We rent out small robot cells and keep them running ourselves, so every repair and every hour of standstill is on our account. Customers now want to swap grippers several times a shift. Today that means four screws, loose hoses and a re-taught program. I'd like our own compact manual tool changer: one half stays on the robot, the other on each gripper. We'd build about 800 sets a year.

The robots have an ISO 9409-1-40-4-M6 flange with a 25 mm recess. Some cells have a plate with the gripper's own pattern instead, so it should bolt to that too. That pattern is four M5 screws on 66 x 38 mm, with two 10 mm centring sleeves on a diagonal. The grippers have four air ports in their base on 47.6 x 32 mm, and a few older ones need M5 hose fittings. All four lines carry 6 bar and must connect by themselves. Sensor leads have to get past. Gripper plus part is up to 24 kg. Rate it for 1,000 N pull, 80 N m of tilt about the pattern's long axis, 115 N m about the short one, and 70 N m of twist, each on its own. Keep it under 25 mm thick, 95 x 55 mm across and 300 g, because all of that comes off the robot's payload.

One person should change a gripper in under a minute with at most one hand tool, and nothing should come off in their hand. Reckon on ten changes a day for ten years, in dry halls. Any gripper has to go on any robot and come back within 0.01 mm at the tool axis. It must stay locked when power or air fails. Aim for 300 euros a set to make, with the gripper half clearly the cheaper one, since we'll need spares of it. We want to replace worn parts on our own bench.

# The design

**What tries to pull the halves apart**

The 1,000 N pull is 24 kg at a little over 4 g, so beside the weight it leaves about 3 g for a hard stop along the tool axis. The tilts are worse. A plate 50 mm wide that tips about its long edge has a lever of only 25 mm, so 80 N m asks for 80 / 0.025 = 3.2 kN of clamping before the faces part. About the short axis, a plate 81 mm long needs 115 / 0.0405 = 2.8 kN. So 3.2 kN sets the lock. A wider plate would help, but the limit of 55 mm gains only 2.5 mm of lever.

The gripper half must be cheap and is bought more often, so every moving part goes into the robot half. That argues against a central ball lock: its balls press on points and need a hardened ring in every gripper plate. A fixed hook at one end with a single clamp at the other saves a jaw, but then the plate must be tilted in. A locating fit of a few microns wants to go on straight.

I choose two vee-shaped jaws, one at each end, that slide inward over sloping ends on both plates. One spindle with a left-hand and a right-hand thread draws them together. The gripper half is then a single machined plate with small fittings. The spindle's axis lies in the parting plane, half sunk in each plate. If it lay wholly in the head, the jaws would pull off-centre and bend it.

**Ramps, torque and a 12 mm head**

The ramps stand 25° from the tool axis. With MoS2 paste (friction 0.08, an angle of 4.6°), clamping is the spindle force times tan(25° − 4.6°), or 0.372. For 3.2 kN the spindle needs 8.6 kN. On M8 x 1.25 the thread's arm is 0.53 mm, and two threads share the key's torque. That gives 9.1 N m. Paste ages, so I set the lock at 13 N m with a torque key. With fresh paste it yields 12.2 kN in the spindle and 4.54 kN on the faces. At a friction of 0.10 it is still 10.6 kN x tan 19.3° = 3.7 kN. A 4 mm key is proved to 16 N m.

Ramps at 20° would give only 3.37 kN, and at a friction of 0.10 the faces would part at 67 and 109 N m. Ramps at 30° would clamp harder, at about 5.8 kN. But they undercut the head: at the depth where the keeper's M3 threads begin, 9.7 mm below the parting plane, the ramp would stand 20.0 mm from the centre, exactly where those threads end. At 25°, 1.1 mm is left beside them.

The paste doesn't endanger the hold. The thread's lead angle is 3.2° against a friction angle of 5.3°, so it locks itself without air or power. The ramps slip back only at 12.2 x tan 29.6° = 6.9 kN.

The spindle is 42CrMo4, quenched and tempered to about 42 HRC. Its thinnest section between the jaws is a 6.2 mm neck: 12,200 N / 30.2 mm² = 404 MPa of tension, or 470 MPa with half the key torque added. Yield is above 1,100 MPa. The thread roots are sharper notches, and their fatigue is still to be worked out. The jaws are 42CrMo4 too, phosphated to hold the paste. There are no bearings. The jaws carry the spindle, and the walls of the 22 mm end notches guide the 21.7 mm jaws.

Each jaw travels 4.9 mm, which is 3.9 turns of the key. Open, each jaw clears the end of the gripper plate's web by about 2.5 mm. Spindle and open jaws are 82 mm overall.

**Nothing comes off in the hand**

A thread that opens freely will eventually unscrew. A slotted 2 mm keeper plate in the robot face therefore catches a spring pin in the left jaw. A fork astride the spindle's neck stops the spindle from screwing itself out of the halted jaw. The fork leaves 0.5 mm of float each way, because the threads may start a quarter pitch (0.31 mm) out of step and both jaws must still press alike.

I rate this stop for 4 N m at the key. The thread alone would turn that into 4 / 0.00053 = 7.5 kN. Friction at the fork, and in the jaw that the off-centre pin tilts, should leave about 2,700 N, and I size the stop for that; the estimate is still to be tested. It isn't made for the locking torque.

Opened jaws let go of up to 24 kg, and nothing in the lock catches it. So each cell gets a cradle, and the robot sets the gripper down in it before anyone turns the key. The cradle, like the air valve below, isn't in the model yet.

**Coming back to the same place**

A 25 mm boss enters the gripper plate's bore, and a 5 mm pin 20.1 mm from the axis sets the angle. The boss has 0.005 mm of play, and it and its bore are ground to ±0.0015 mm. At 0.007 mm and ±0.003 mm the loosest pair could shift 0.013 mm end to end. The pin has 0.010 mm, which lets the gripper turn a little but doesn't shift the tool axis. A long fit that close would jam when started by hand, so boss and pin fit only on the first 1.5 mm above the face and taper by 2° beyond it. Boss, bore, pin seat and socket are jig-ground after anodising, each plate in one clamping. This is slow, costly work, and only the 0.01 mm justifies it.

From plate to plate, the distance from boss to pin can differ by 0.007 mm. At the tight end a round pin would give way by only 0.004 mm, the boss's play included, and bind. So the pin has two flats, one toward the boss and one away from it, with a land 2.4 mm wide between them. In the tightest socket that gives way by 2.5 x 0.006 / 2.4 = 0.006 mm, and the boss adds 0.001 mm. Together that is barely the 0.007 mm needed. Run-out between the pin's shank and land therefore needs a limit, and the land perhaps less width.

Twist puts 70 / 0.0201 = 3.5 kN on the pin, or about 300 MPa in shear between the flats. That is easy for hardened 100Cr6. The socket has a harder time: 1.1 mm of it meets the land, and sees 3.5 kN / (2.4 x 1.1 mm²), or about 1,300 MPa. 7075 yields at about 500 MPa, and even a round pin would exceed that. So the socket is a bush of 100Cr6 at 60 HRC, 8 mm across, pressed into the gripper plate before the grinding.

**Plates, air and two bolt patterns**

Both plates are 7075, hard anodised because the jaws rub on them. The gripper half weighs about 70 g; in steel it would be nearly 200 g and the mass limit would be gone. At 800 sets I mill them from plate. Casting would need tooling, and nearly every face and bore would still be machined. They share one outline, ramps and side ports, so much of the tooling is common.

The head is 12 mm thick. Half a jaw (9.5 mm), a gap of 0.2 mm and the keeper make 11.7 mm. The gripper plate is 10 mm, and 22 mm is the whole stack. M6 screw heads sink into the mating face. A loose collar bridges the head's and the flange's 25 mm recesses, and two loose sleeves serve the other pattern. The head's corner holes are plain, 5.5 mm, and let M5 screws through from the front. M6 threads there would also take screws from behind, but their 5 mm core leaves an M5 screw almost no play.

Each air line enters the head by an M5 side port and crosses through a pressed-in spigot with an O-ring squeezed by about 18 %. It leaves through the tool face on 47.6 x 32 mm, sealed by a face ring, or by an M5 side port that is otherwise plugged. Nothing in the changer shuts the air off, so each cell gets a hand valve in its air supply that shuts off and vents all four lines. Nothing behind that valve may trap pressure. There are no cables of its own; an edge notch 14 x 5 mm lets the sensor leads pass. In dry halls I leave wipers off the jaws.

**On the bench**

The index pin, with one flat toward the boss, and the spigots are pressed in first, then come the O-rings. The spindle passes through the boss, and the fork drops over its neck from the robot face with retaining compound. Both jaws are started together with paste on threads and ramps. The keeper, with two screws, closes the lock; collar and sleeves slip in after it. For worn jaws the head comes off the robot and two screws release the keeper. A worn spindle also means freeing the bonded fork.

**Against the brief**

- Pull, 1,000 N: met; 4.54 kN of clamping.
- Payload, 24 kg: met at rest with its centre up to 340 mm from the joint (80 N m / 235 N); if a hard stop puts 1,000 N sideways on it, only up to 80 mm. I have to ask how far out the heaviest gripper's centre lies.
- Tilt, 115 N m: met; 4.54 kN x 40.5 mm = 184 N m with fresh paste, and 150 N m at a friction of 0.10.
- Tilt, 80 N m: met at full torque; 4.54 kN x 25 mm = 114 N m with fresh paste, and 93 N m at a friction of 0.10. If the paste is neglected until the friction is 0.12, the faces part at 76 N m, and it is missed, so the service interval must keep friction below 0.115. The jaws still hold: 9.3 kN x tan 31.8° = 5.8 kN, against 3.2 kN. With the full pull at the same time, fresh paste keeps the faces shut to 88 N m. Flex of the plates is to be tested.
- Twist, 70 N m: to be tested. Pin and bush bear it even if they take it all, but the pin's seat in the head has only about 1 mm of metal toward the dowel hole and a counterbore. The press fit alone puts about 210 MPa in these webs. Their stress under 3.5 kN must be worked out first, and the pin moved if they yield.
- Repeat within 0.01 mm: met when new and equally warm; the loosest pair can shift 0.005 + 0.003 = 0.008 mm end to end, which leaves 0.002 mm for wear. A gripper 3.4 °C warmer than the head uses that up too. That pair can also turn by 1.1 mrad.
- Any gripper on any robot: met by gauged plates while both halves are equally warm and the pin runs true. The tightest boss has 0.002 mm of play, which a head 3.4 °C warmer than the gripper uses up, so changes on a warm robot are to be tested. Beyond that difference the need is missed, and boss and bore must get a fit that allows for it.
- Thickness 22 mm of 25, outline 82 x 50 mm of 95 x 55: met, not counting the hose fittings, which stand out from the long sides by more than the 2.5 mm left there. Whether they count is a question for the buyer.
- Mass: met, with 300 g allowed; about 258 g, or 270 g with loose collar and sleeves.
- Flange, sensor leads: met; four 6.6 mm holes on a 40 mm circle, a 25 mm recess, and the 14 x 5 mm notch.
- Gripper pattern: met on both halves; on the head by M5 screws from the front, in 5.5 mm holes, provided the cell's plate has M5 threads. That isn't confirmed; if its holes are plain, the head needs threads.
- Four air lines at 6 bar: connections met, leak test to come. Nothing shuts the air off when the halves part, so it must be vented first, with the cell's hand valve. Grippers with hoses may also need M3 plugs in the tool-face outlets.
- Change under a minute: to be tested; cradle, air valve, one torque key, 3.9 turns, the sensor plugs and no hoses.
- Ten years, 36,500 lockings, or 25,000 at 250 days a year: to be tested, with paste renewed at each service.
- Locked without power or air: met, as the lock uses neither. A catch against vibration is missed (step 1), and loosening without one is to be tested.
- Nothing comes off: missed. The open stop is rated for 4 N m, which is still to be tested, and someone who leans on it with the full 13 N m can break it (step 2).
- Own repairs: partly met; jaws are easy, the spindle less so, and a worn boss costs a new head body. A worn bush costs a new gripper plate, as it is ground in place. Unless the buyer agrees to that, both must become exchangeable.
- 300 euros, with the gripper half cheaper: not costed; both halves need quotes before release. The plain gripper plate, shared plate geometry, laser-cut keeper and fork, and bought spring pin, rings and screws serve it. The close grinding and the bush work against it.

**Next**

Neither of these is in the model that follows; both hold up its release.

1. Find room for a catch that keeps the locked spindle from turning. It has to hold at whatever angle the 13 N m is reached, and leave the spindle its float.
2. Size stop pin, keeper, keeper threads and fork for 13 N m, once their load is worked out; the head may get thicker.

design.py (build123d, millimetres) builds the pieces and their assembly, and ends with product, the parts list, where each made piece names the folder of its shop programs. Its other words: bodies: what moves as one, the first standing still; joins: how the copies of a body hold; joints: a tree, each at 0 in the pose drawn; loose: taken away before the rest moves; flexible: thin and springy; stops: copies that meet at the end of a range; couples: gears, screws, belts and cables; order: each copy with the way it comes from, and how far; show: about six seconds of the product at work; stands: false if it is held, hung or bolted down; mounted: what a wall, door or bench holds; part_of: the larger machine; carries: the load of its use; yearly: how many are made in a year; spec: the ratings, loads, sizes and flows of such a product; turn: leaves its place by turning; tools: tool points with their payload; tolerances: datums, sizes and fits that matter, by piece.

FILE: design.py
"""Compact manual tool changer, size 100: a head for the robot flange and an adapter for the gripper.

One spindle with a left-hand and a right-hand thread draws two vee jaws over the ramps of both plates.
Head and adapter each have their mating face on z = 0 and their metal below it; x runs along the spindle.
"""
import math

from build123d import *


# Outline of both plates
LENGTH = 81
WIDTH = 50
HEAD_T = 12
ADAPTER_T = 10
EDGE = 0.3  # broken edges and the mouths of plain holes
LEAD_IN = 0.5  # mouths of the centring bores
NOTCH_W = 22  # end notches, which guide the jaws
WEB = 50  # between the notches, at the mating face
RIDGE = 25.6  # from the middle to where the ramps of the two plates would meet
RAMP_ANGLE = 25
RAMP = math.tan(math.radians(RAMP_ANGLE))
LAND = (RIDGE - WEB / 2) / RAMP
RAMP_BAND = 0.03  # each way: a jaw seats on any head and adapter with the spindle clear of its groove
LEAD_NOTCH_W = 14  # way for the gripper's sensor leads
LEAD_NOTCH_DEPTH = 5
LEAD_NOTCH_R = 3.5
GROOVE_D = 8.4  # round the spindle, half in each plate; the jaws carry the spindle clear of it
LABEL_L = 20
LABEL_W = 5
LABEL_T = 0.2
LABEL_RIM = 0.25
LABEL_SINK = 0.4
HARD_COAT = 0.05  # half of it grows outward; threads, air seats, the bush's seat and the robot's seats are masked

# Metric threads: pitch and the diameter of the countersink
PITCH = {3: 0.5, 5: 0.8, 8: 1.25}
THREAD_MOUTH = {3: 3.4, 5: 5.5, 8: 8.6}

# Robot face: ISO 9409-1-40-4-M6
BOLT_CIRCLE = 40
BOLT_HOLE_D = 6.6
BOLT_CBORE_D = 11
BOLT_CBORE_DEPTH = 6.5
CBORE_FLOOR_R = 0.5
DOWEL_D = 6  # H7
RECESS_D = 25  # H7
RECESS_DEPTH = 4
COLLAR_D = RECESS_D - 0.02  # g6: bridges this recess and the flange's 25 H7, and comes out for a flange with a spigot
COLLAR_BORE = 21
COLLAR_L = 7.5

# Corner pattern of a size 100 parallel gripper, with two centring sleeves on a diagonal
CORNER_X = 33
CORNER_Y = 19
HEAD_CORNER_HOLE_D = 5.5  # lets an M5 screw through from the front
ADAPTER_CORNER_THREAD = 5
CORNER_CBORE_D = 10
CORNER_CBORE_DEPTH = 4  # sinks the head of an M5 screw, DIN 7984, under the mating face
SLEEVE_SEAT_D = 10  # H7
HEAD_SEAT_DEPTH = 2.5
ADAPTER_SEAT_DEPTH = 3
SLEEVE_D = SLEEVE_SEAT_D - 0.02  # slips in, and comes out for a flange that has no seats
SLEEVE_BORE = 6.2
SLEEVE_L = 5
SLEEVE_CHAMFER = 0.8

# Centring boss and index pin. Boss, bore, pin seat and the pressed-in bush are jig-ground after anodising, each plate in one
# clamping, which leaves hard coat on the aluminium; their sizes here are the finished ones, checked by air gauge.
# Boss and pin fit only on a short land at their roots, so an adapter that is started a little askew seats without jamming.
FIT_PLAY = 0.005  # of the boss
BOSS_BAND = 0.0015  # each way, on boss and centre bore
PIN_PLAY = 0.01  # lets the gripper turn a little, but doesn't shift the tool axis
PIN_BAND = 0.002  # each way, on the pin's shank and land, its seat and its socket
PIN_ZONE = 0.007
FIT_LAND = 1.5
NOSE_ANGLE = 2  # taper of boss and pin beyond the land
NOSE = math.tan(math.radians(NOSE_ANGLE))
CENTRE_BORE_D = 25
BOSS_D = CENTRE_BORE_D - FIT_PLAY
BOSS_H = 6
BOSS_CHAMFER = 1
BOSS_ROOT_R = 0.2
BOSS_BORE_D = 12
PIN_HOLE_D = 5  # seat in the head and socket in the adapter's bush
PIN_D = PIN_HOLE_D - PIN_PLAY
PIN_LAND_W = 2.4  # between the flats: the pin gives way toward the boss, so no pair binds
PIN_SHANK_D = PIN_HOLE_D + 0.012  # a light press: about 210 MPa in the webs to dowel hole and counterbore
PIN_L = 16
PIN_LEAD = 0.8
PIN_PROUD = 6
PIN_TIP = 0.3
PIN_X = 6.5
PIN_Y = 19
PIN_TURN = -math.degrees(math.atan2(PIN_X, PIN_Y))  # turns one flat toward the boss
BUSH_D = 8  # seat of the hardened bush in the adapter
BUSH_SHANK_D = BUSH_D + 0.016  # pressed in, then its bore is ground in place to PIN_BAND and PIN_ZONE
BUSH_L = 8
BUSH_SINK = 0.1
BUSH_EXIT_D = 5.6  # way out for the grinding wheel
BUSH_SEAT_BAND = 0.005  # each way, on seat and bush
BUSH_SEAT_ZONE = 0.05

# Four air passages
AIR_X = 23.8
AIR_Y = 17.2
PORT_THREAD = 5  # M5 pneumatic port
HEAD_PORT_DEPTH = 7.4  # tapped through into the air way
ADAPTER_PORT_DEPTH = 5.4
PORT_RUN_OUT = 1.4  # drilled beyond the thread
SPIGOT_SEAT_D = 6  # H7
SPIGOT_SEAT_DEPTH = 5
AIR_WAY_D = 5
AIR_WAY_DEPTH = 10
SOCKET_D = 6  # H7
SOCKET_DEPTH = 6
SOCKET_LEAD = 0.9  # O-ring lead-in to ISO 3601-2, its edge blended into the bore
SOCKET_LEAD_ANGLE = 20
SOCKET_MOUTH = SOCKET_D + 2 * SOCKET_LEAD * math.tan(math.radians(SOCKET_LEAD_ANGLE))
SPIGOT_SHANK_D = SPIGOT_SEAT_D + 0.03  # pressed in with sealant
SPIGOT_D = SOCKET_D - 0.1
SPIGOT_H = 3
SPIGOT_BORE = 2.5
SPIGOT_CHAMFER = 0.4
SPIGOT_LEAD = 0.6
PRESS_LEAD_ANGLE = 15
CORD = 1  # of all O-rings
SPIGOT_RING_BORE = 4.2
RING_GROOVE_D = 4.4  # squeezes the stretched cord by 18 %
RING_GROOVE_W = 1.3
RING_GROOVE_Z = 1  # the ring seals beyond the socket's lead-in
OUTLET_Y = 16  # hose-free outlets in the tool face
OUTLET_THREAD = 3  # takes a plug if the outlet is not used
FACE_RING_BORE = 3
FACE_SEAT_D = 4.9  # grips the ring by its rim
FACE_SEAT_DEPTH = 0.8  # squeezes the cord by 20 %
PLUG_L = 4  # carries only the air's 12 N, and stays clear of the spigot
PLUG_SINK = 0.1
PLUG_LOBES_OUT = 3.3  # six-lobe socket T15
PLUG_LOBES_IN = 2.4
PLUG_SOCKET_DEPTH = 1.8

# Spindle
SPINDLE_D = 8  # M8, left-hand at -x and right-hand at +x: clockwise from the left locks
SPINDLE_L = 82
SPINDLE_MIDDLE = 44
RELIEF_D = 6.4
RELIEF_W = 2
RELIEF_R = 0.8  # at both ends of the relief
SHOULDER_EDGE = 0.2
RELIEF_FLANK = (SPINDLE_D - RELIEF_D) / 2  # 45 degrees, toward the thread
THREAD_START = SPINDLE_MIDDLE / 2 + RELIEF_W + RELIEF_FLANK
SPINDLE_CHAMFER = 0.8
KEY_AF = 4.05  # socket for a 4 mm hexagon key, ISO 2936
KEY_DEPTH = 5
KEY_PILOT_D = 4.15
KEY_PILOT_DEPTH = 6.5

# Fork: it stands in a slot in the floor of the centring recess, astride a neck of the spindle inside the boss's wall
FORK_X = 9
FORK_T = 2
FORK_W = 10
FORK_H = HEAD_T - RECESS_DEPTH - 0.2
FORK_SEAT_D = 6.8
FORK_SLOT_W = FORK_T + 0.2
FLOAT = 0.5  # each way: takes up the quarter pitch by which the threads may start out of step, so both jaws press alike
NECK_D = 6.2
NECK_FLOOR = 1.5
NECK_ROOT_R = 1.2  # at both ends of the floor
NECK_BLEND_R = 0.3  # from the root radius into the shoulder, inside the fork's tumbled edge
NECK_W = FORK_T + 2 * FLOAT

# Jaws: the origin is the root of the vee, and +x points to the back
JAW_W = NOTCH_W - 0.3  # passes the coated notches of both plates
JAW_H = 19
JAW_T = 10.5
JAW_ROOT_R = 2.5  # ends within the lands of both plates
JAW_EDGE = 0.2
VEE_BAND = 0.02  # each way, on the ground ramps: the vee is centred on the thread
JAW_LIP = JAW_H / 2 / (1 + RAMP)  # height at which the 45 degree lead-in meets the ramp
JAW_OPEN = SPINDLE_L / 2 - JAW_T
STROKE = round(JAW_OPEN - RIDGE, 2)
LOCK_TURN = round(360 * STROKE / PITCH[SPINDLE_D], 1)

# Keeper: a slotted plate in the robot face, in which a pin of the left jaw runs. When the pin halts that jaw, the fork
# keeps the spindle from screwing out of it: the key stops with both jaws open, and the lock stays together.
KEEPER_T = 2
KEEPER_PLAY = 0.2
KEEPER_POCKET_DEPTH = 2.3
KEEPER_POCKET_X = 13.5
KEEPER_POCKET_R = 5
KEEPER_END = 38
KEEPER_CORNER = 1
KEEPER_THREAD = 3
KEEPER_SCREW_L = 8
KEEPER_HEAD_D = 5.5  # ISO 14581
KEEPER_HEAD_H = 1.65
KEEPER_LOBES_OUT = 2.8  # six-lobe socket T10
KEEPER_LOBES_IN = 2.05
KEEPER_SOCKET_DEPTH = 0.8
KEEPER_SINK_D = 6
KEEPER_HOLE_D = 3.4
KEEPER_THREAD_DEPTH = 6.7
KEEPER_DRILL_DEPTH = 7.6
KEEPER_SLOT_W = 4.8  # the walls of the notch, not the pin, keep the jaw from turning
KEEPER_OVERRUN = 0.6  # the ramps close before the slot ends
STOP_PIN_D = 4  # spring pin ISO 8752, in a drilled hole
STOP_PIN_L = 6
STOP_PIN_LEAD = 0.5
STOP_PIN_WALL = 0.8
STOP_PIN_SLOT = 0.3
STOP_PIN_DEPTH = 3.8
STOP_PIN_X = 3  # from the root of the vee

ADAPTER_Z = ADAPTER_T + CORD - FACE_SEAT_DEPTH
ADAPTER_Y = -30.5
HEAD_Z = 38
PUSH = 11  # travel along the tool axis, from clear of the jaws to face on face


def four(x, y):
    """The corners of a centred rectangle."""
    return [(-x, y), (x, y), (x, -y), (-x, -y)]


CORNERS = four(CORNER_X, CORNER_Y)
AIR = four(AIR_X, AIR_Y)
OUTLETS = four(AIR_X, OUTLET_Y)
BOLTS = four(BOLT_CIRCLE / 2 * math.cos(math.radians(45)), BOLT_CIRCLE / 2 * math.sin(math.radians(45)))
HEAD_SEATS = CORNERS[0::2]
ADAPTER_SEATS = CORNERS[1::2]
KEEPER_SCREWS = [(-KEEPER_POCKET_X - KEEPER_POCKET_R, side * (NOTCH_W / 2 - KEEPER_POCKET_R)) for side in (1, -1)]
KEEPER_SLOT_X = (-JAW_OPEN - STOP_PIN_X + (KEEPER_SLOT_W - STOP_PIN_D) / 2, -RIDGE - STOP_PIN_X + KEEPER_OVERRUN)
JAW_PROFILE = [(JAW_T, -JAW_H / 2), (JAW_T, JAW_H / 2), (0, JAW_H / 2), (-JAW_LIP * RAMP, JAW_LIP), (0, 0), (-JAW_H / 2 * RAMP, -JAW_H / 2)]
# Outlines (radius, height over the mating face) of the boss and of the pin, from the root to the tip
BOSS_NOSE_R = BOSS_D / 2 - (BOSS_H - BOSS_CHAMFER - FIT_LAND) * NOSE
BOSS_PROFILE = [(BOSS_D / 2, 0), (BOSS_D / 2, FIT_LAND), (BOSS_NOSE_R, BOSS_H - BOSS_CHAMFER), (BOSS_NOSE_R - BOSS_CHAMFER, BOSS_H)]
PIN_FOOT = PIN_PROUD - PIN_L
PIN_NOSE_R = PIN_D / 2 - (PIN_PROUD - PIN_TIP - FIT_LAND) * NOSE
PIN_PROFILE = [(PIN_SHANK_D / 2 - PIN_LEAD * math.tan(math.radians(PRESS_LEAD_ANGLE)), PIN_FOOT), (PIN_SHANK_D / 2, PIN_FOOT + PIN_LEAD),
               (PIN_SHANK_D / 2, -EDGE), (PIN_D / 2, 0), (PIN_D / 2, FIT_LAND), (PIN_NOSE_R, PIN_PROUD - PIN_TIP), (PIN_NOSE_R - PIN_TIP, PIN_PROUD)]
UPRIGHT = (Align.CENTER, Align.CENTER, Align.MIN)
HANGING = (Align.CENTER, Align.CENTER, Align.MAX)


def core(thread):
    """Tap drill of a metric thread."""
    return round(thread - PITCH[thread], 2)


def back_face(z):
    """Work plane on a face that looks along -z; its local y is the piece's -y."""
    return Plane((0, 0, z), x_dir=(1, 0, 0), z_dir=(0, 0, -1))


def from_behind(points):
    return [(x, -y) for x, y in points]


def long_side(side, thickness):
    """Work plane in the middle of a long side of a plate."""
    return Plane((0, side * WIDTH / 2, -thickness / 2), x_dir=(1, 0, 0), z_dir=(0, side, 0))


def plate_blank(thickness, label_side, port_depth):
    """What head and adapter share: H outline, ramps, lead notch, label recess and the four side ports."""
    with BuildPart() as plate:
        with BuildSketch() as outline:
            Rectangle(LENGTH, WIDTH)
            with Locations((-LENGTH / 2, 0), (LENGTH / 2, 0)):
                Rectangle(LENGTH - WEB, NOTCH_W, mode=Mode.SUBTRACT)
            with Locations((0, -label_side * WIDTH / 2)):
                RectangleRounded(LEAD_NOTCH_W, 2 * LEAD_NOTCH_DEPTH, LEAD_NOTCH_R, mode=Mode.SUBTRACT)
            chamfer([v for v in outline.vertices() if abs(v.X) > LENGTH / 2 - EDGE or abs(v.Y) > WIDTH / 2 - EDGE], EDGE)
        extrude(amount=-thickness)
        with BuildSketch(Plane.XZ):  # ramps
            Polygon((WEB / 2, -LAND), (RIDGE - thickness * RAMP, -thickness), (WEB / 2, -thickness), align=None)
            mirror(about=Plane.YZ)
        extrude(amount=NOTCH_W / 2, both=True, mode=Mode.SUBTRACT)
        levels = plate.edges().group_by(Axis.Z)
        chamfer(levels[0] + levels[-1], EDGE)

        with BuildSketch(long_side(label_side, thickness)):
            SlotOverall(LABEL_L + 2 * LABEL_RIM, LABEL_W + 2 * LABEL_RIM)
        extrude(amount=-LABEL_SINK, mode=Mode.SUBTRACT)
        with Locations(long_side(1, thickness), long_side(-1, thickness)), Locations((-AIR_X, 0), (AIR_X, 0)):
            CounterSinkHole(PORT_THREAD / 2, THREAD_MOUTH[PORT_THREAD] / 2, port_depth, 90)
            Hole(core(PORT_THREAD) / 2, port_depth + PORT_RUN_OUT)
    return plate.part


def make_head_body():
    with BuildPart() as head:
        add(plate_blank(HEAD_T, 1, HEAD_PORT_DEPTH))

        # Mating face
        with BuildSketch(Plane.XZ):
            Polygon((0, BOSS_H), (0, 0), *BOSS_PROFILE, align=None)
        revolve(axis=Axis.Z)
        fillet(head.edges().sort_by_distance((BOSS_D / 2, 0, 0)).filter_by(lambda edge: edge.is_closed)[0], BOSS_ROOT_R)
        with Locations((0, 0, BOSS_H)):
            CounterSinkHole(BOSS_BORE_D / 2, BOSS_BORE_D / 2 + EDGE, BOSS_H + HEAD_T, 90)
        Cylinder(GROOVE_D / 2, LENGTH, rotation=(0, 90, 0), mode=Mode.SUBTRACT)
        for places, cbore, depth, hole, mouth in ((BOLTS, BOLT_CBORE_D, BOLT_CBORE_DEPTH, BOLT_HOLE_D, BOLT_HOLE_D + 2 * EDGE),
                                                  (CORNERS, CORNER_CBORE_D, CORNER_CBORE_DEPTH, HEAD_CORNER_HOLE_D, HEAD_CORNER_HOLE_D + 2 * EDGE)):
            with Locations(*places):
                CounterSinkHole(cbore / 2, cbore / 2 + EDGE, depth, 90)
            fillet(head.edges(Select.LAST).filter_by(GeomType.CIRCLE).group_by(Axis.Z)[0], CBORE_FLOOR_R)
            with Locations(*places), Locations((0, 0, -depth)):
                CounterSinkHole(hole / 2, mouth / 2, HEAD_T, 90)
        with Locations((0, BOLT_CIRCLE / 2)):
            CounterSinkHole(DOWEL_D / 2, DOWEL_D / 2 + EDGE, HEAD_T, 90)
        with Locations((PIN_X, PIN_Y)):
            CounterSinkHole(PIN_HOLE_D / 2, PIN_HOLE_D / 2 + EDGE, -PIN_FOOT, 90)
        with Locations(*AIR):
            CounterSinkHole(SPIGOT_SEAT_D / 2, SPIGOT_SEAT_D / 2 + EDGE, SPIGOT_SEAT_DEPTH, 90)
            Hole(AIR_WAY_D / 2, AIR_WAY_DEPTH)

        # Robot face
        with Locations(back_face(-HEAD_T)):
            Hole(RECESS_D / 2, RECESS_DEPTH)
        chamfer(head.edges(Select.LAST).filter_by(GeomType.CIRCLE).sort_by(Axis.Z)[0], LEAD_IN)
        with Locations(back_face(RECESS_DEPTH - HEAD_T)):
            CounterSinkHole(BOSS_BORE_D / 2, BOSS_BORE_D / 2 + LEAD_IN, RECESS_DEPTH, 90)
        with BuildSketch(), Locations((FORK_X, 0)):  # slot for the fork
            SlotCenterToCenter(FORK_W, FORK_SLOT_W, rotation=90)
        extrude(amount=RECESS_DEPTH - HEAD_T, mode=Mode.SUBTRACT)
        with Locations(back_face(-HEAD_T)):
            with Locations(*from_behind([(0, BOLT_CIRCLE / 2)])):
                CounterSinkHole(DOWEL_D / 2, DOWEL_D / 2 + EDGE, HEAD_T / 2, 90)
            with Locations(*from_behind(HEAD_SEATS)):
                CounterSinkHole(SLEEVE_SEAT_D / 2, SLEEVE_SEAT_D / 2 + EDGE, HEAD_SEAT_DEPTH, 90)
            with Locations(*from_behind(CORNERS[1::2])):
                CounterSinkHole(HEAD_CORNER_HOLE_D / 2, HEAD_CORNER_HOLE_D / 2 + EDGE, HEAD_T / 2, 90)
        with BuildSketch(back_face(-HEAD_T)):
            with Locations((-KEEPER_POCKET_X, 0)):
                RectangleRounded(LENGTH / 2, NOTCH_W, KEEPER_POCKET_R, align=(Align.MAX, Align.CENTER))
        extrude(amount=-KEEPER_POCKET_DEPTH, mode=Mode.SUBTRACT)
        with Locations(back_face(KEEPER_POCKET_DEPTH - HEAD_T)), Locations(*KEEPER_SCREWS):
            CounterSinkHole(KEEPER_THREAD / 2, THREAD_MOUTH[KEEPER_THREAD] / 2, KEEPER_THREAD_DEPTH, 90)
            Hole(core(KEEPER_THREAD) / 2, KEEPER_DRILL_DEPTH)
    return head.part


def make_adapter_plate():
    with BuildPart() as adapter:
        add(plate_blank(ADAPTER_T, -1, ADAPTER_PORT_DEPTH))

        # Mating face
        CounterSinkHole(CENTRE_BORE_D / 2, CENTRE_BORE_D / 2 + LEAD_IN, ADAPTER_T, 90)
        with BuildSketch(Plane.YZ):  # spindle groove with its broken edges
            mouth = GROOVE_D / 2 + EDGE
            Circle(GROOVE_D / 2)
            Polygon((-mouth, 0), (2 * EDGE - mouth, -2 * EDGE), (mouth - 2 * EDGE, -2 * EDGE), (mouth, 0), align=None)
        extrude(amount=LENGTH / 2, both=True, mode=Mode.SUBTRACT)
        with Locations(*CORNERS):
            CounterSinkHole(ADAPTER_CORNER_THREAD / 2, THREAD_MOUTH[ADAPTER_CORNER_THREAD] / 2, ADAPTER_T, 90)
        with Locations((PIN_X, -PIN_Y)):
            CounterSinkHole(BUSH_D / 2, BUSH_D / 2 + EDGE, BUSH_SINK + BUSH_L, 90)
        with Locations(*AIR):
            Hole(SOCKET_D / 2, SOCKET_DEPTH)
            Cone(SOCKET_D / 2, SOCKET_MOUTH / 2, SOCKET_LEAD, align=HANGING, mode=Mode.SUBTRACT)

        # Tool face
        with Locations(back_face(-ADAPTER_T)):
            CounterSinkHole(CENTRE_BORE_D / 2, CENTRE_BORE_D / 2 + LEAD_IN, ADAPTER_T / 2, 90)
            with Locations(*from_behind(ADAPTER_SEATS)):
                CounterSinkHole(SLEEVE_SEAT_D / 2, SLEEVE_SEAT_D / 2 + EDGE, ADAPTER_SEAT_DEPTH, 90)
            with Locations(*from_behind(CORNERS[0::2])):
                CounterSinkHole(ADAPTER_CORNER_THREAD / 2, THREAD_MOUTH[ADAPTER_CORNER_THREAD] / 2, ADAPTER_T / 2, 90)
            with Locations(*from_behind([(PIN_X, -PIN_Y)])):
                CounterSinkHole(BUSH_EXIT_D / 2, BUSH_EXIT_D / 2 + EDGE, ADAPTER_T / 2, 90)
            with Locations(*OUTLETS):
                CounterBoreHole(OUTLET_THREAD / 2, FACE_SEAT_D / 2, FACE_SEAT_DEPTH, ADAPTER_T / 2)
    return adapter.part


def jaw_blank():
    """The vee jaw with its M8 thread; the lip toward the tool has a lead-in."""
    with BuildPart() as jaw:
        with BuildSketch(Plane.XZ) as profile:
            Polygon(*JAW_PROFILE, align=None)
            fillet(profile.vertices().sort_by_distance((0, 0, 0))[0], JAW_ROOT_R)
            along = profile.vertices().sort_by(Axis.X)
            chamfer([along[0], along[-1], along[-2]], EDGE)  # wider than on the flanks, which would use it up at the sharp toe
        extrude(amount=JAW_W / 2, both=True)
        flanks = jaw.edges().group_by(Axis.Y)
        chamfer(flanks[0] + flanks[-1], JAW_EDGE)
        with Locations(Plane.YZ.offset(JAW_T)):
            CounterSinkHole(SPINDLE_D / 2, THREAD_MOUTH[SPINDLE_D] / 2, JAW_H, 90)
    return jaw.part


def make_right_jaw():
    with BuildPart() as jaw:
        add(jaw_blank())
    return jaw.part


def make_left_jaw():
    with BuildPart() as jaw:
        add(jaw_blank())
        with Locations(back_face(-JAW_H / 2)), Locations((STOP_PIN_X, 0)):  # seat of the stop pin
            CounterSinkHole(STOP_PIN_D / 2, STOP_PIN_D / 2 + EDGE, STOP_PIN_DEPTH, 90)
    return jaw.part


def make_spindle():
    """Along z: the right-hand thread at +z, the left-hand thread at -z."""
    radius, end, shoulder = SPINDLE_D / 2, SPINDLE_L / 2, SPINDLE_MIDDLE / 2
    with BuildPart() as spindle:
        with BuildSketch(Plane.XZ) as half:
            Polygon((0, 0), (radius, 0), (radius, end - SPINDLE_CHAMFER), (radius - SPINDLE_CHAMFER, end), (0, end), align=None)
            with BuildSketch(mode=Mode.SUBTRACT) as relief:
                Polygon((RELIEF_D / 2, shoulder), (radius + RELIEF_FLANK, shoulder), (radius + RELIEF_FLANK, THREAD_START + RELIEF_FLANK),
                        (RELIEF_D / 2, shoulder + RELIEF_W), align=None)
                fillet(relief.vertices().group_by(Axis.X)[0], RELIEF_R)
            chamfer(half.vertices().sort_by_distance((radius, shoulder, 0))[0], SHOULDER_EDGE)
        revolve(axis=Axis.Z)
        with BuildSketch(Plane.XY.offset(end)):
            RegularPolygon(KEY_AF / 2, 6, major_radius=False)
        extrude(amount=-KEY_DEPTH, mode=Mode.SUBTRACT)
        with Locations((0, 0, end)):
            CounterSinkHole(KEY_PILOT_D / 2, KEY_PILOT_D / 2 + EDGE, KEY_PILOT_DEPTH, 90)
        mirror(about=Plane.XY)
        with BuildSketch(Plane.XZ) as neck:  # neck for the fork
            with Locations((NECK_D / 2, FORK_X)):
                RectangleRounded(radius, NECK_FLOOR + 2 * NECK_ROOT_R, NECK_ROOT_R, align=(Align.MIN, Align.CENTER))
                Rectangle(radius, NECK_W, align=(Align.MIN, Align.CENTER), mode=Mode.INTERSECT)
            fillet(neck.vertices().group_by(Axis.X)[1], NECK_BLEND_R)
        revolve(axis=Axis.Z, mode=Mode.SUBTRACT)
    return spindle.part


def make_spindle_fork():
    # The spindle's axis passes through the origin
    with BuildPart() as fork:
        with BuildSketch() as outline:
            Rectangle(FORK_W, FORK_H, align=(Align.CENTER, Align.MAX))
            chamfer(outline.vertices(), EDGE)
            Circle(FORK_SEAT_D / 2, mode=Mode.SUBTRACT)
        extrude(amount=FORK_T)
    return fork.part


def make_air_spigot():
    """z = 0 is the head's mating face."""
    lead = SPIGOT_LEAD * math.tan(math.radians(PRESS_LEAD_ANGLE))
    with BuildPart() as spigot:
        Cylinder(SPIGOT_D / 2, SPIGOT_H, align=UPRIGHT)
        chamfer(spigot.edges().sort_by(Axis.Z)[-1], SPIGOT_CHAMFER)
        with BuildSketch(Plane.XZ):  # shank
            Polygon((0, 0), (0, -SPIGOT_SEAT_DEPTH), (SPIGOT_SHANK_D / 2 - lead, -SPIGOT_SEAT_DEPTH),
                    (SPIGOT_SHANK_D / 2, SPIGOT_LEAD - SPIGOT_SEAT_DEPTH), (SPIGOT_SHANK_D / 2, 0), align=None)
        revolve(axis=Axis.Z)
        with BuildSketch(Plane.XZ):  # O-ring groove
            with Locations((RING_GROOVE_D / 2, RING_GROOVE_Z)):
                Rectangle(CORD, RING_GROOVE_W, align=Align.MIN)
        revolve(axis=Axis.Z, mode=Mode.SUBTRACT)
        with Locations((0, 0, SPIGOT_H)):
            CounterSinkHole(SPIGOT_BORE / 2, SPIGOT_BORE / 2 + SPIGOT_CHAMFER, SPIGOT_H + SPIGOT_SEAT_DEPTH, 90)
    return spigot.part


def make_keeper_plate():
    # In the head's x and y, with its outer face on z = 0
    inner = KEEPER_POCKET_X + KEEPER_PLAY
    with BuildPart() as keeper:
        with BuildSketch() as outline:
            with Locations((-inner, 0)):
                Rectangle(KEEPER_END - inner, NOTCH_W - 2 * KEEPER_PLAY, align=(Align.MAX, Align.CENTER))
            fillet(outline.vertices().group_by(Axis.X)[-1], KEEPER_POCKET_R - KEEPER_PLAY)
            chamfer(outline.vertices().group_by(Axis.X)[0], KEEPER_CORNER)
            with Locations((sum(KEEPER_SLOT_X) / 2, 0)):
                SlotCenterToCenter(KEEPER_SLOT_X[1] - KEEPER_SLOT_X[0], KEEPER_SLOT_W, mode=Mode.SUBTRACT)
        extrude(amount=KEEPER_T)
        with Locations(back_face(0)), Locations(*KEEPER_SCREWS):
            CounterSinkHole(KEEPER_HOLE_D / 2, KEEPER_SINK_D / 2, 2 * KEEPER_T, 90)
    return keeper.part


def make_centring_sleeve():
    with BuildPart() as sleeve:
        Cylinder(SLEEVE_D / 2, SLEEVE_L, align=UPRIGHT)
        chamfer(sleeve.edges().filter_by(GeomType.CIRCLE), SLEEVE_CHAMFER)
        with Locations((0, 0, SLEEVE_L)):
            CounterSinkHole(SLEEVE_BORE / 2, SLEEVE_BORE / 2 + EDGE, SLEEVE_L, 90)
    return sleeve.part


def make_centring_collar():
    with BuildPart() as collar:
        Cylinder(COLLAR_D / 2, COLLAR_L, align=UPRIGHT)
        chamfer(collar.edges().filter_by(GeomType.CIRCLE), LEAD_IN)
        Cylinder(COLLAR_BORE / 2, COLLAR_L, align=UPRIGHT, mode=Mode.SUBTRACT)
    return collar.part


def make_label():
    with BuildPart() as label:
        with BuildSketch():
            SlotOverall(LABEL_L, LABEL_W)
        extrude(amount=LABEL_T)
    return label.part


def make_index_pin():
    """Lead, shank, land and tapered nose, with two flats above the head; z = 0 is the head's mating face."""
    with BuildPart() as pin:
        with BuildSketch(Plane.XZ):
            Polygon((0, PIN_PROUD), (0, PIN_FOOT), *PIN_PROFILE, align=None)
        revolve(axis=Axis.Z)
        with BuildSketch(), Locations((0, PIN_LAND_W), (0, -PIN_LAND_W)):  # flats
            Rectangle(2 * PIN_HOLE_D, PIN_LAND_W)
        extrude(amount=PIN_PROUD, mode=Mode.SUBTRACT)
    return pin.part


def make_index_bush():
    """z = 0 is the end toward the head."""
    with BuildPart() as bush:
        Cylinder(BUSH_SHANK_D / 2, BUSH_L, align=HANGING)
        chamfer(bush.edges().filter_by(GeomType.CIRCLE), EDGE)
        CounterSinkHole(PIN_HOLE_D / 2, PIN_HOLE_D / 2 + EDGE, BUSH_L, 90)
    return bush.part


def make_stop_pin():
    """ISO 8752, as fitted: it hangs from z = 0, with its slot in the line of the load."""
    with BuildPart() as pin:
        Cylinder(STOP_PIN_D / 2, STOP_PIN_L, align=HANGING)
        chamfer(pin.edges().filter_by(GeomType.CIRCLE), STOP_PIN_LEAD, STOP_PIN_WALL / 2)
        Cylinder(STOP_PIN_D / 2 - STOP_PIN_WALL, STOP_PIN_L, align=HANGING, mode=Mode.SUBTRACT)
        with Locations((STOP_PIN_D / 2, 0)):
            Box(STOP_PIN_D, STOP_PIN_SLOT, STOP_PIN_L, align=HANGING, mode=Mode.SUBTRACT)
    return pin.part


def o_ring(bore):
    with BuildPart() as ring:
        Torus((bore + CORD) / 2, CORD / 2)
    return ring.part


def make_spigot_ring():
    return o_ring(SPIGOT_RING_BORE)


def make_face_ring():
    return o_ring(FACE_RING_BORE)


def six_lobes(outer, inner):
    """Section of a six-lobe socket, ISO 10664."""
    flute = outer / 6
    with BuildSketch() as socket:
        Circle(outer / 2)
        with PolarLocations(inner / 2 + flute, 6):
            Circle(flute, mode=Mode.SUBTRACT)
        fillet(socket.vertices(), flute / 3)
    return socket.sketch


def make_port_plug():
    """Headless M5 plug; z = 0 is the end with the socket."""
    with BuildPart() as plug:
        Cylinder(PORT_THREAD / 2, PLUG_L, align=HANGING)
        chamfer(plug.edges().filter_by(GeomType.CIRCLE), EDGE)
        extrude(six_lobes(PLUG_LOBES_OUT, PLUG_LOBES_IN), amount=-PLUG_SOCKET_DEPTH, mode=Mode.SUBTRACT)
    return plug.part


def make_keeper_screw():
    """ISO 14581; z = 0 is the top of the head."""
    with BuildPart() as screw:
        Cylinder(KEEPER_HEAD_D / 2, KEEPER_HEAD_H, align=HANGING)
        chamfer(screw.edges().sort_by(Axis.Z)[0], (KEEPER_HEAD_D - KEEPER_THREAD) / 2)
        Cylinder(KEEPER_THREAD / 2, KEEPER_SCREW_L, align=HANGING)
        chamfer(screw.edges().sort_by(Axis.Z)[0], KEEPER_THREAD / 10)
        extrude(six_lobes(KEEPER_LOBES_OUT, KEEPER_LOBES_IN), amount=-KEEPER_SOCKET_DEPTH, mode=Mode.SUBTRACT)
    return screw.part


HEAD = Location((0, 0, HEAD_Z), (90, 0, 0))
ADAPTER = Location((0, ADAPTER_Y, ADAPTER_Z))
KEEPER_Z = KEEPER_POCKET_DEPTH - KEEPER_T - HEAD_T
KEEPER_SCREW_Z = KEEPER_Z + (KEEPER_SINK_D - KEEPER_THREAD) / 2 - KEEPER_HEAD_H
FLIP = Rotation(180, 0, 0)

if __name__ == "__main__":
    spigot, spigot_ring, face_ring = make_air_spigot(), make_spigot_ring(), make_face_ring()
    sleeve, screw, plug, label = make_centring_sleeve(), make_keeper_screw(), make_port_plug(), make_label()
    assembly = Compound(children=[
        HEAD * make_head_body(),  # Head body-1
        HEAD * Location((PIN_X, PIN_Y, 0), (0, 0, PIN_TURN)) * make_index_pin(),  # Index pin-1
        *[HEAD * Location((x, y, 0)) * spigot for x, y in AIR],  # Air spigot
        *[HEAD * Location((x, y, RING_GROOVE_Z + RING_GROOVE_W / 2)) * spigot_ring for x, y in AIR],  # Spigot ring
        HEAD * Rotation(0, 90, 0) * make_spindle(),  # Spindle-1
        HEAD * Plane.YZ.offset(FORK_X - FORK_T / 2).location * make_spindle_fork(),  # Spindle fork-1
        HEAD * Location((-JAW_OPEN, 0, 0), (0, 0, 180)) * make_left_jaw(),  # Left jaw-1
        HEAD * Location((JAW_OPEN, 0, 0)) * make_right_jaw(),  # Right jaw-1
        HEAD * Location((-JAW_OPEN - STOP_PIN_X, 0, STOP_PIN_DEPTH - JAW_H / 2)) * make_stop_pin(),  # Stop pin-1
        HEAD * Location((0, 0, KEEPER_Z)) * make_keeper_plate(),  # Keeper plate-1
        *[HEAD * Location((x, y, KEEPER_SCREW_Z)) * FLIP * screw for x, y in KEEPER_SCREWS],  # Keeper screw
        *[HEAD * Location((x, y, HEAD_SEAT_DEPTH - HEAD_T)) * FLIP * sleeve for x, y in HEAD_SEATS],  # Centring sleeve
        HEAD * Location((0, 0, RECESS_DEPTH - HEAD_T)) * FLIP * make_centring_collar(),  # Centring collar-1
        HEAD * long_side(1, HEAD_T).location * Location((0, 0, -LABEL_SINK)) * label,  # Label-1
        ADAPTER * make_adapter_plate(),  # Adapter plate-1
        ADAPTER * Location((PIN_X, -PIN_Y, -BUSH_SINK)) * make_index_bush(),  # Index bush-1
        *[ADAPTER * long_side(side, ADAPTER_T).location * Location((x, 0, -PLUG_SINK)) * plug for side in (-1, 1) for x in (-AIR_X, AIR_X)],  # Port plug
        *[ADAPTER * Location((x, y, FACE_SEAT_DEPTH - CORD / 2 - ADAPTER_T)) * face_ring for x, y in OUTLETS],  # Face ring
        ADAPTER * long_side(-1, ADAPTER_T).location * Location((0, 0, -LABEL_SINK)) * label,  # Label-2
    ])


def copies(name, count):
    return [f"{name}-{n}" for n in range(1, count + 1)]


def thread(male, d, start, end, hand=1):
    return {"male": male, "d": d, "pitch": PITCH[d], "from": start, "to": end, **({"left": True} if hand < 0 else {})}


def world(place, x, y, z):
    return [round(v, 2) for v in (place * Location((x, y, z))).position]


def ground_fit(at, band, **more):
    return {"at": at, "size": [-band, band], **more}


def locating_fits(centre, pin, band=PIN_BAND, zone=PIN_ZONE):
    """Datums and bands of a plate: its mating face, its boss or bore, its hole for the index pin or bush, and its ramps."""
    ramps = [{"at": [end * (RIDGE - JAW_H / 4 * RAMP), NOTCH_W / 3, -JAW_H / 4], "place": RAMP_BAND} for end in (-1, 1)]
    return {"general": "ISO 2768-mK", "datums": [[WEB / 3, NOTCH_W / 3, 0], centre, pin],
            "features": [ground_fit(centre, BOSS_BAND), ground_fit(pin, band, position=zone), *ramps]}


def vee_fits():
    """Datums and bands of a jaw: its back, its thread, one flank, and the two ramps of its vee."""
    return {"general": "ISO 2768-mK", "datums": [[JAW_T, JAW_W / 3, 0], [JAW_T / 2, SPINDLE_D / 2, 0], [JAW_T / 2, -JAW_W / 2, 0]],
            "features": [{"at": [-JAW_H / 4 * RAMP, JAW_W / 3, side * JAW_H / 4], "place": VEE_BAND} for side in (-1, 1)]}


RATED_PULL = 1000  # N along the tool axis
RATED_TILT = 80  # N m about the spindle; 115 across it asks less of the jaws
RATED_TWIST = 70  # N m about the tool axis
# The lock is set with a torque key; threads and ramps are coated with MoS2 paste, which is renewed at each service.
KEY_TORQUE = 13  # N m; a 4 mm key to ISO 2936 is proved at 16
FRICTION = 0.08  # MoS2 paste on phosphated steel
THREAD_ARM = PITCH[SPINDLE_D] / (2 * math.pi) + FRICTION * (SPINDLE_D - 0.65 * PITCH[SPINDLE_D]) / 2 / math.cos(math.radians(30))
JAW_FORCE = round(1000 * KEY_TORQUE / (2 * THREAD_ARM), -2)  # 12,200 N in the spindle, and 470 MPa in its neck
# The jaws press the faces together with JAW_FORCE x tan(25 - 4.6 deg) = 4,540 N. That keeps them shut to 114 N m about
# the spindle and 184 N m across it. The ramps don't slip under 6,900 N, so no rated load works the threads loose.
STOP_FORCE = 2700  # N on stop pin, keeper and fork when the key is leant on the open stop with 4 N m; it runs up with 0.1
COUPLED = {"adapter.turn": 90, "adapter.slide": PUSH}
SPINDLE_AT = [0, 0, HEAD_Z]
SWING_Y = (ADAPTER_Y - PUSH + HEAD_Z - ADAPTER_Z) / 2
SWING_Z = HEAD_Z + ADAPTER_Y - SWING_Y
ADAPTER_SET = ["Adapter plate-1", "Index bush-1", *copies("Port plug", 4), *copies("Face ring", 4), "Label-2"]
PHOSPHATE = "#5c5e65 phosphated steel"
PALE_GOLD = "#cdbf9f anodised aluminium"

product = {
    "name": "Compact manual tool changer",
    "yearly": 800,
    "part_of": "robot arm",
    "pieces": {
        "Head body": {"folder": "head_body", "material": "aluminium 7075-T6", "finish": PALE_GOLD},
        "Adapter plate": {"folder": "adapter_plate", "material": "aluminium 7075-T6", "finish": PALE_GOLD},
        "Left jaw": {"folder": "left_jaw", "material": "alloy steel 42CrMo4", "finish": PHOSPHATE,
                     "threads": [thread(False, SPINDLE_D, [JAW_T, 0, 0], [0, 0, 0], -1)]},
        "Right jaw": {"folder": "right_jaw", "material": "alloy steel 42CrMo4", "finish": PHOSPHATE,
                      "threads": [thread(False, SPINDLE_D, [JAW_T, 0, 0], [0, 0, 0])]},
        "Spindle": {"folder": "spindle", "material": "alloy steel 42CrMo4", "finish": "blackened steel",
                    "threads": [thread(True, SPINDLE_D, [0, 0, end * SPINDLE_L / 2], [0, 0, end * THREAD_START], end) for end in (-1, 1)]},
        "Air spigot": {"folder": "air_spigot", "material": "aluminium 7075-T6", "finish": PALE_GOLD},
        "Spindle fork": {"folder": "spindle_fork", "material": "wear steel 450 HB", "finish": "blackened steel"},
        "Keeper plate": {"folder": "keeper_plate", "material": "wear steel 450 HB", "finish": "blackened steel"},
        "Centring collar": {"folder": "centring_collar", "material": "structural steel S355", "finish": "ground steel"},
        "Centring sleeve": {"folder": "centring_sleeve", "material": "alloy steel 42CrMo4", "finish": "ground steel"},
        "Label": {"folder": "label", "material": "PET", "finish": "#0b4474 plastic"},
        "Index pin": {"folder": "index_pin", "material": "bearing steel 100Cr6", "finish": "ground steel"},
        "Index bush": {"folder": "index_bush", "material": "bearing steel 100Cr6", "finish": "ground steel"},
        "Stop pin": {"bought": "slotted spring pin ISO 8752 4 x 6, heavy duty, 11.24 kN", "material": "spring steel", "finish": "oiled spring steel", "grams": 0.35, "flexible": True},
        "Spigot ring": {"bought": "ORING 4.2x1", "material": "rubber NBR", "finish": "black rubber"},
        "Face ring": {"bought": "ORING 3x1", "material": "rubber NBR", "finish": "black rubber"},
        "Keeper screw": {"bought": "countersunk screw ISO 14581 M3 x 8, 10.9, six-lobe socket T10, with threadlocker", "material": "steel", "finish": "blackened steel", "grams": 0.5,
                         "threads": [thread(True, KEEPER_THREAD, [0, 0, -KEEPER_HEAD_H], [0, 0, -KEEPER_SCREW_L])]},
        "Port plug": {"bought": "screw plug M5 x 4, six-lobe socket T15, with thread sealant", "material": "stainless steel 304", "finish": "stainless steel", "grams": 0.5,
                      "threads": [thread(True, PORT_THREAD, [0, 0, 0], [0, 0, -PLUG_L])]},
    },
    "bodies": {
        "head": ["Head body-1"],
        "spindle": ["Spindle-1"],
        "left jaw": ["Left jaw-1", "Stop pin-1"],
        "right jaw": ["Right jaw-1"],
        "adapter": ADAPTER_SET,
        "upper sleeve": ["Centring sleeve-1"],
        "lower sleeve": ["Centring sleeve-2"],
        "collar": ["Centring collar-1"],
    },
    "joins": [
        ["Index pin-1", "Head body-1", "press"],
        ["Index bush-1", "Adapter plate-1", "press"],
        ["Stop pin-1", "Left jaw-1", "press"],
        *[[name, "Head body-1", "press"] for name in copies("Air spigot", 4)],
        *[[name, "Adapter plate-1", "press"] for name in copies("Face ring", 4)],  # pushed in by a finger and held by their rims
        ["Spindle fork-1", "Head body-1", "glue"],  # bedded in retaining compound; the slot's wall takes its load, and the collar stands over it
        ["Label-1", "Head body-1", "glue"],
        ["Label-2", "Adapter plate-1", "glue"],
    ],
    # No motor, brake or electrics: a hexagon key drives the lock, and the M8 threads hold it by locking themselves.
    # The only supply is air at 6 bar: head port, air way, spigot, socket, outlet in the tool face.
    "joints": [
        {"name": "left jaw", "type": "slide", "on": "head", "moves": "left jaw", "at": [-JAW_OPEN, 0, HEAD_Z], "axis": [1, 0, 0], "range": [0, STROKE]},
        {"name": "spindle", "type": "hinge", "on": "head", "moves": "spindle", "at": SPINDLE_AT, "axis": [1, 0, 0], "range": [0, LOCK_TURN]},
        {"name": "right jaw", "type": "slide", "on": "head", "moves": "right jaw", "at": [JAW_OPEN, 0, HEAD_Z], "axis": [1, 0, 0], "range": [-STROKE, 0]},
        {"name": "adapter", "type": "turn-slide", "on": "head", "moves": "adapter", "at": [0, SWING_Y, SWING_Z], "axis": [0, 1, 0], "about": [-1, 0, 0],
         "range": {"slide": [0, PUSH], "turn": [0, 90]}, "loose": True},
        *[{"name": name, "type": "slide", "on": "head", "moves": name, "at": world(HEAD, x, y, -HEAD_T), "axis": [0, 1, 0], "range": [0, SLEEVE_L], "loose": True}
          for name, (x, y) in zip(("upper sleeve", "lower sleeve"), HEAD_SEATS)],
        {"name": "collar", "type": "slide", "on": "head", "moves": "collar", "at": world(HEAD, 0, 0, -HEAD_T), "axis": [0, 1, 0], "range": [0, COLLAR_L], "loose": True},
    ],
    "couples": [
        {"follows": "left jaw", "drive": "spindle", "ratio": PITCH[SPINDLE_D] / 360, "between": ["Left jaw-1", "Spindle-1"], "left": True},
        {"follows": "right jaw", "drive": "spindle", "ratio": -PITCH[SPINDLE_D] / 360, "between": ["Right jaw-1", "Spindle-1"]},
    ],
    "stops": [
        {"joint": "left jaw", "at": 0, "between": ["Stop pin-1", "Keeper plate-1"]},
        {"joint": "left jaw", "at": STROKE, "between": ["Left jaw-1", "Head body-1"]},
        {"joint": "right jaw", "at": -STROKE, "between": ["Right jaw-1", "Head body-1"]},
    ],
    "order": [
        {"put": ["Head body-1"]},
        {"put": ["Index pin-1", *copies("Air spigot", 4)], "from": [0, -1, 0], "travel": 15},
        {"put": copies("Spigot ring", 4), "from": [0, -1, 0], "travel": 6},
        {"put": ["Spindle-1"], "from": [-1, 0, 0], "travel": 85},
        {"put": ["Spindle fork-1"], "from": [0, 1, 0], "travel": 14},
        {"group": "pinned jaw", "steps": [{"put": ["Left jaw-1"]}, {"put": ["Stop pin-1"], "from": [0, 1, 0], "travel": 8}]},
        # Threads and ramps get their paste. Both jaws are started together, and drawn into the notches by turning the spindle.
        {"put": ["@pinned jaw"], "from": [-1, 0, 0], "travel": 20},
        {"put": ["Right jaw-1"], "from": [1, 0, 0], "travel": 20},
        {"put": ["Keeper plate-1"], "from": [0, 1, 0], "travel": 8},
        {"put": [*copies("Keeper screw", 2), *copies("Centring sleeve", 2), "Centring collar-1"], "from": [0, 1, 0], "travel": 10},
        {"put": ["Label-1"], "from": [0, 0, 1], "travel": 5},
        {"group": "tool side", "steps": [
            {"put": ["Adapter plate-1"]},
            {"put": ["Index bush-1"], "from": [0, 0, 1], "travel": 10},
            {"put": ["Port plug-1", "Port plug-2", "Label-2"], "from": [0, -1, 0], "travel": 8},
            {"put": ["Port plug-3", "Port plug-4"], "from": [0, 1, 0], "travel": 8},
            {"put": copies("Face ring", 4), "from": [0, 0, -1], "travel": 4}]},
        {"put": ["@tool side"], "from": [0, -1, 0], "travel": 30},
    ],
    "show": [
        {"move": {"adapter.turn": 90}, "seconds": 1.2},
        {"move": {"adapter.slide": PUSH}, "seconds": 0.8},
        {"move": {"spindle": LOCK_TURN}, "seconds": 1.8},
        {"move": {"spindle": 0}, "seconds": 1.2},
        {"move": {"adapter.slide": 0}, "seconds": 0.6},
        {"move": {"adapter.turn": 0}, "seconds": 0.9},
    ],
    "tolerances": {
        "Head body": locating_fits([0, BOSS_D / 2, FIT_LAND / 2], [PIN_X, PIN_Y, PIN_FOOT / 2]),
        "Adapter plate": locating_fits([0, CENTRE_BORE_D / 2, -ADAPTER_T / 2], [PIN_X, -PIN_Y, -BUSH_L / 2], BUSH_SEAT_BAND, BUSH_SEAT_ZONE),
        "Left jaw": vee_fits(),
        "Right jaw": vee_fits(),
        "Index pin": {"features": [ground_fit([PIN_SHANK_D / 2, 0, PIN_FOOT / 2], PIN_BAND), ground_fit([PIN_D / 2, 0, FIT_LAND / 2], PIN_BAND)]},
        "Index bush": {"features": [ground_fit([BUSH_SHANK_D / 2, 0, -BUSH_L / 2], BUSH_SEAT_BAND), ground_fit([PIN_HOLE_D / 2, 0, -BUSH_L / 2], PIN_BAND)]},
    },
    "tools": [{"on": "Adapter plate-1", "at": [0, ADAPTER_Y, ADAPTER_Z - ADAPTER_T], "payload_kg": 24}],
    "stands": False,
    "mounted": ["Head body-1"],  # by the robot's four M6 screws and its dowel, centred by the collar
    # The load reaches the jaws through the adapter's ramps, when it is locked on
    "carries": [{"on": ["Left jaw-1", "Right jaw-1"], "newtons": RATED_PULL, "way": [0, -1, 0]}],
    "spec": {
        "grams": 258,
        "mates": [["Head body-1", f"PCD {BOLT_CIRCLE}"], ["Head body-1", f"M{PORT_THREAD}"], ["Adapter plate-1", f"M{ADAPTER_CORNER_THREAD}"]],
        "work": [{"drive": "spindle", "by": "hand", "out": "right jaw", "travel": STROKE, "newtons": JAW_FORCE, "rated": 1000 * KEY_TORQUE}],
        "loads": [
            {"joint": "spindle", "newton_metres": KEY_TORQUE},
            *[{"on": jaw, "newtons": 1000 * RATED_TILT / WIDTH, "way": [0, -1, 0]} for jaw in ("Left jaw-1", "Right jaw-1")],
            {"on": "Keeper plate-1", "newtons": STOP_FORCE, "way": [-1, 0, 0], "at": world(HEAD, -JAW_OPEN - STOP_PIN_X - STOP_PIN_D / 2, 0, KEEPER_Z + KEEPER_T / 2)},
            {"on": "Spindle fork-1", "newtons": STOP_FORCE, "way": [1, 0, 0], "at": world(HEAD, FORK_X - FORK_T / 2, 0, -SPINDLE_D / 2)},
            {"on": "Index pin-1", "newtons": round(1000 * RATED_TWIST / math.hypot(PIN_X, PIN_Y)),
             "way": [round(math.cos(math.radians(PIN_TURN)), 3), 0, round(math.sin(math.radians(PIN_TURN)), 3)], "at": world(HEAD, PIN_X, PIN_Y, FIT_LAND)},
        ],
        "flows": [{"of": "air", "bar": 6, "bore": SPIGOT_BORE, "open": COUPLED,
                   "in": world(HEAD, x, math.copysign(WIDTH / 2 - 1, y), -HEAD_T / 2),
                   "out": world(HEAD, x, math.copysign(OUTLET_Y, y), ADAPTER_T - 2)} for x, y in AIR],
    },
}
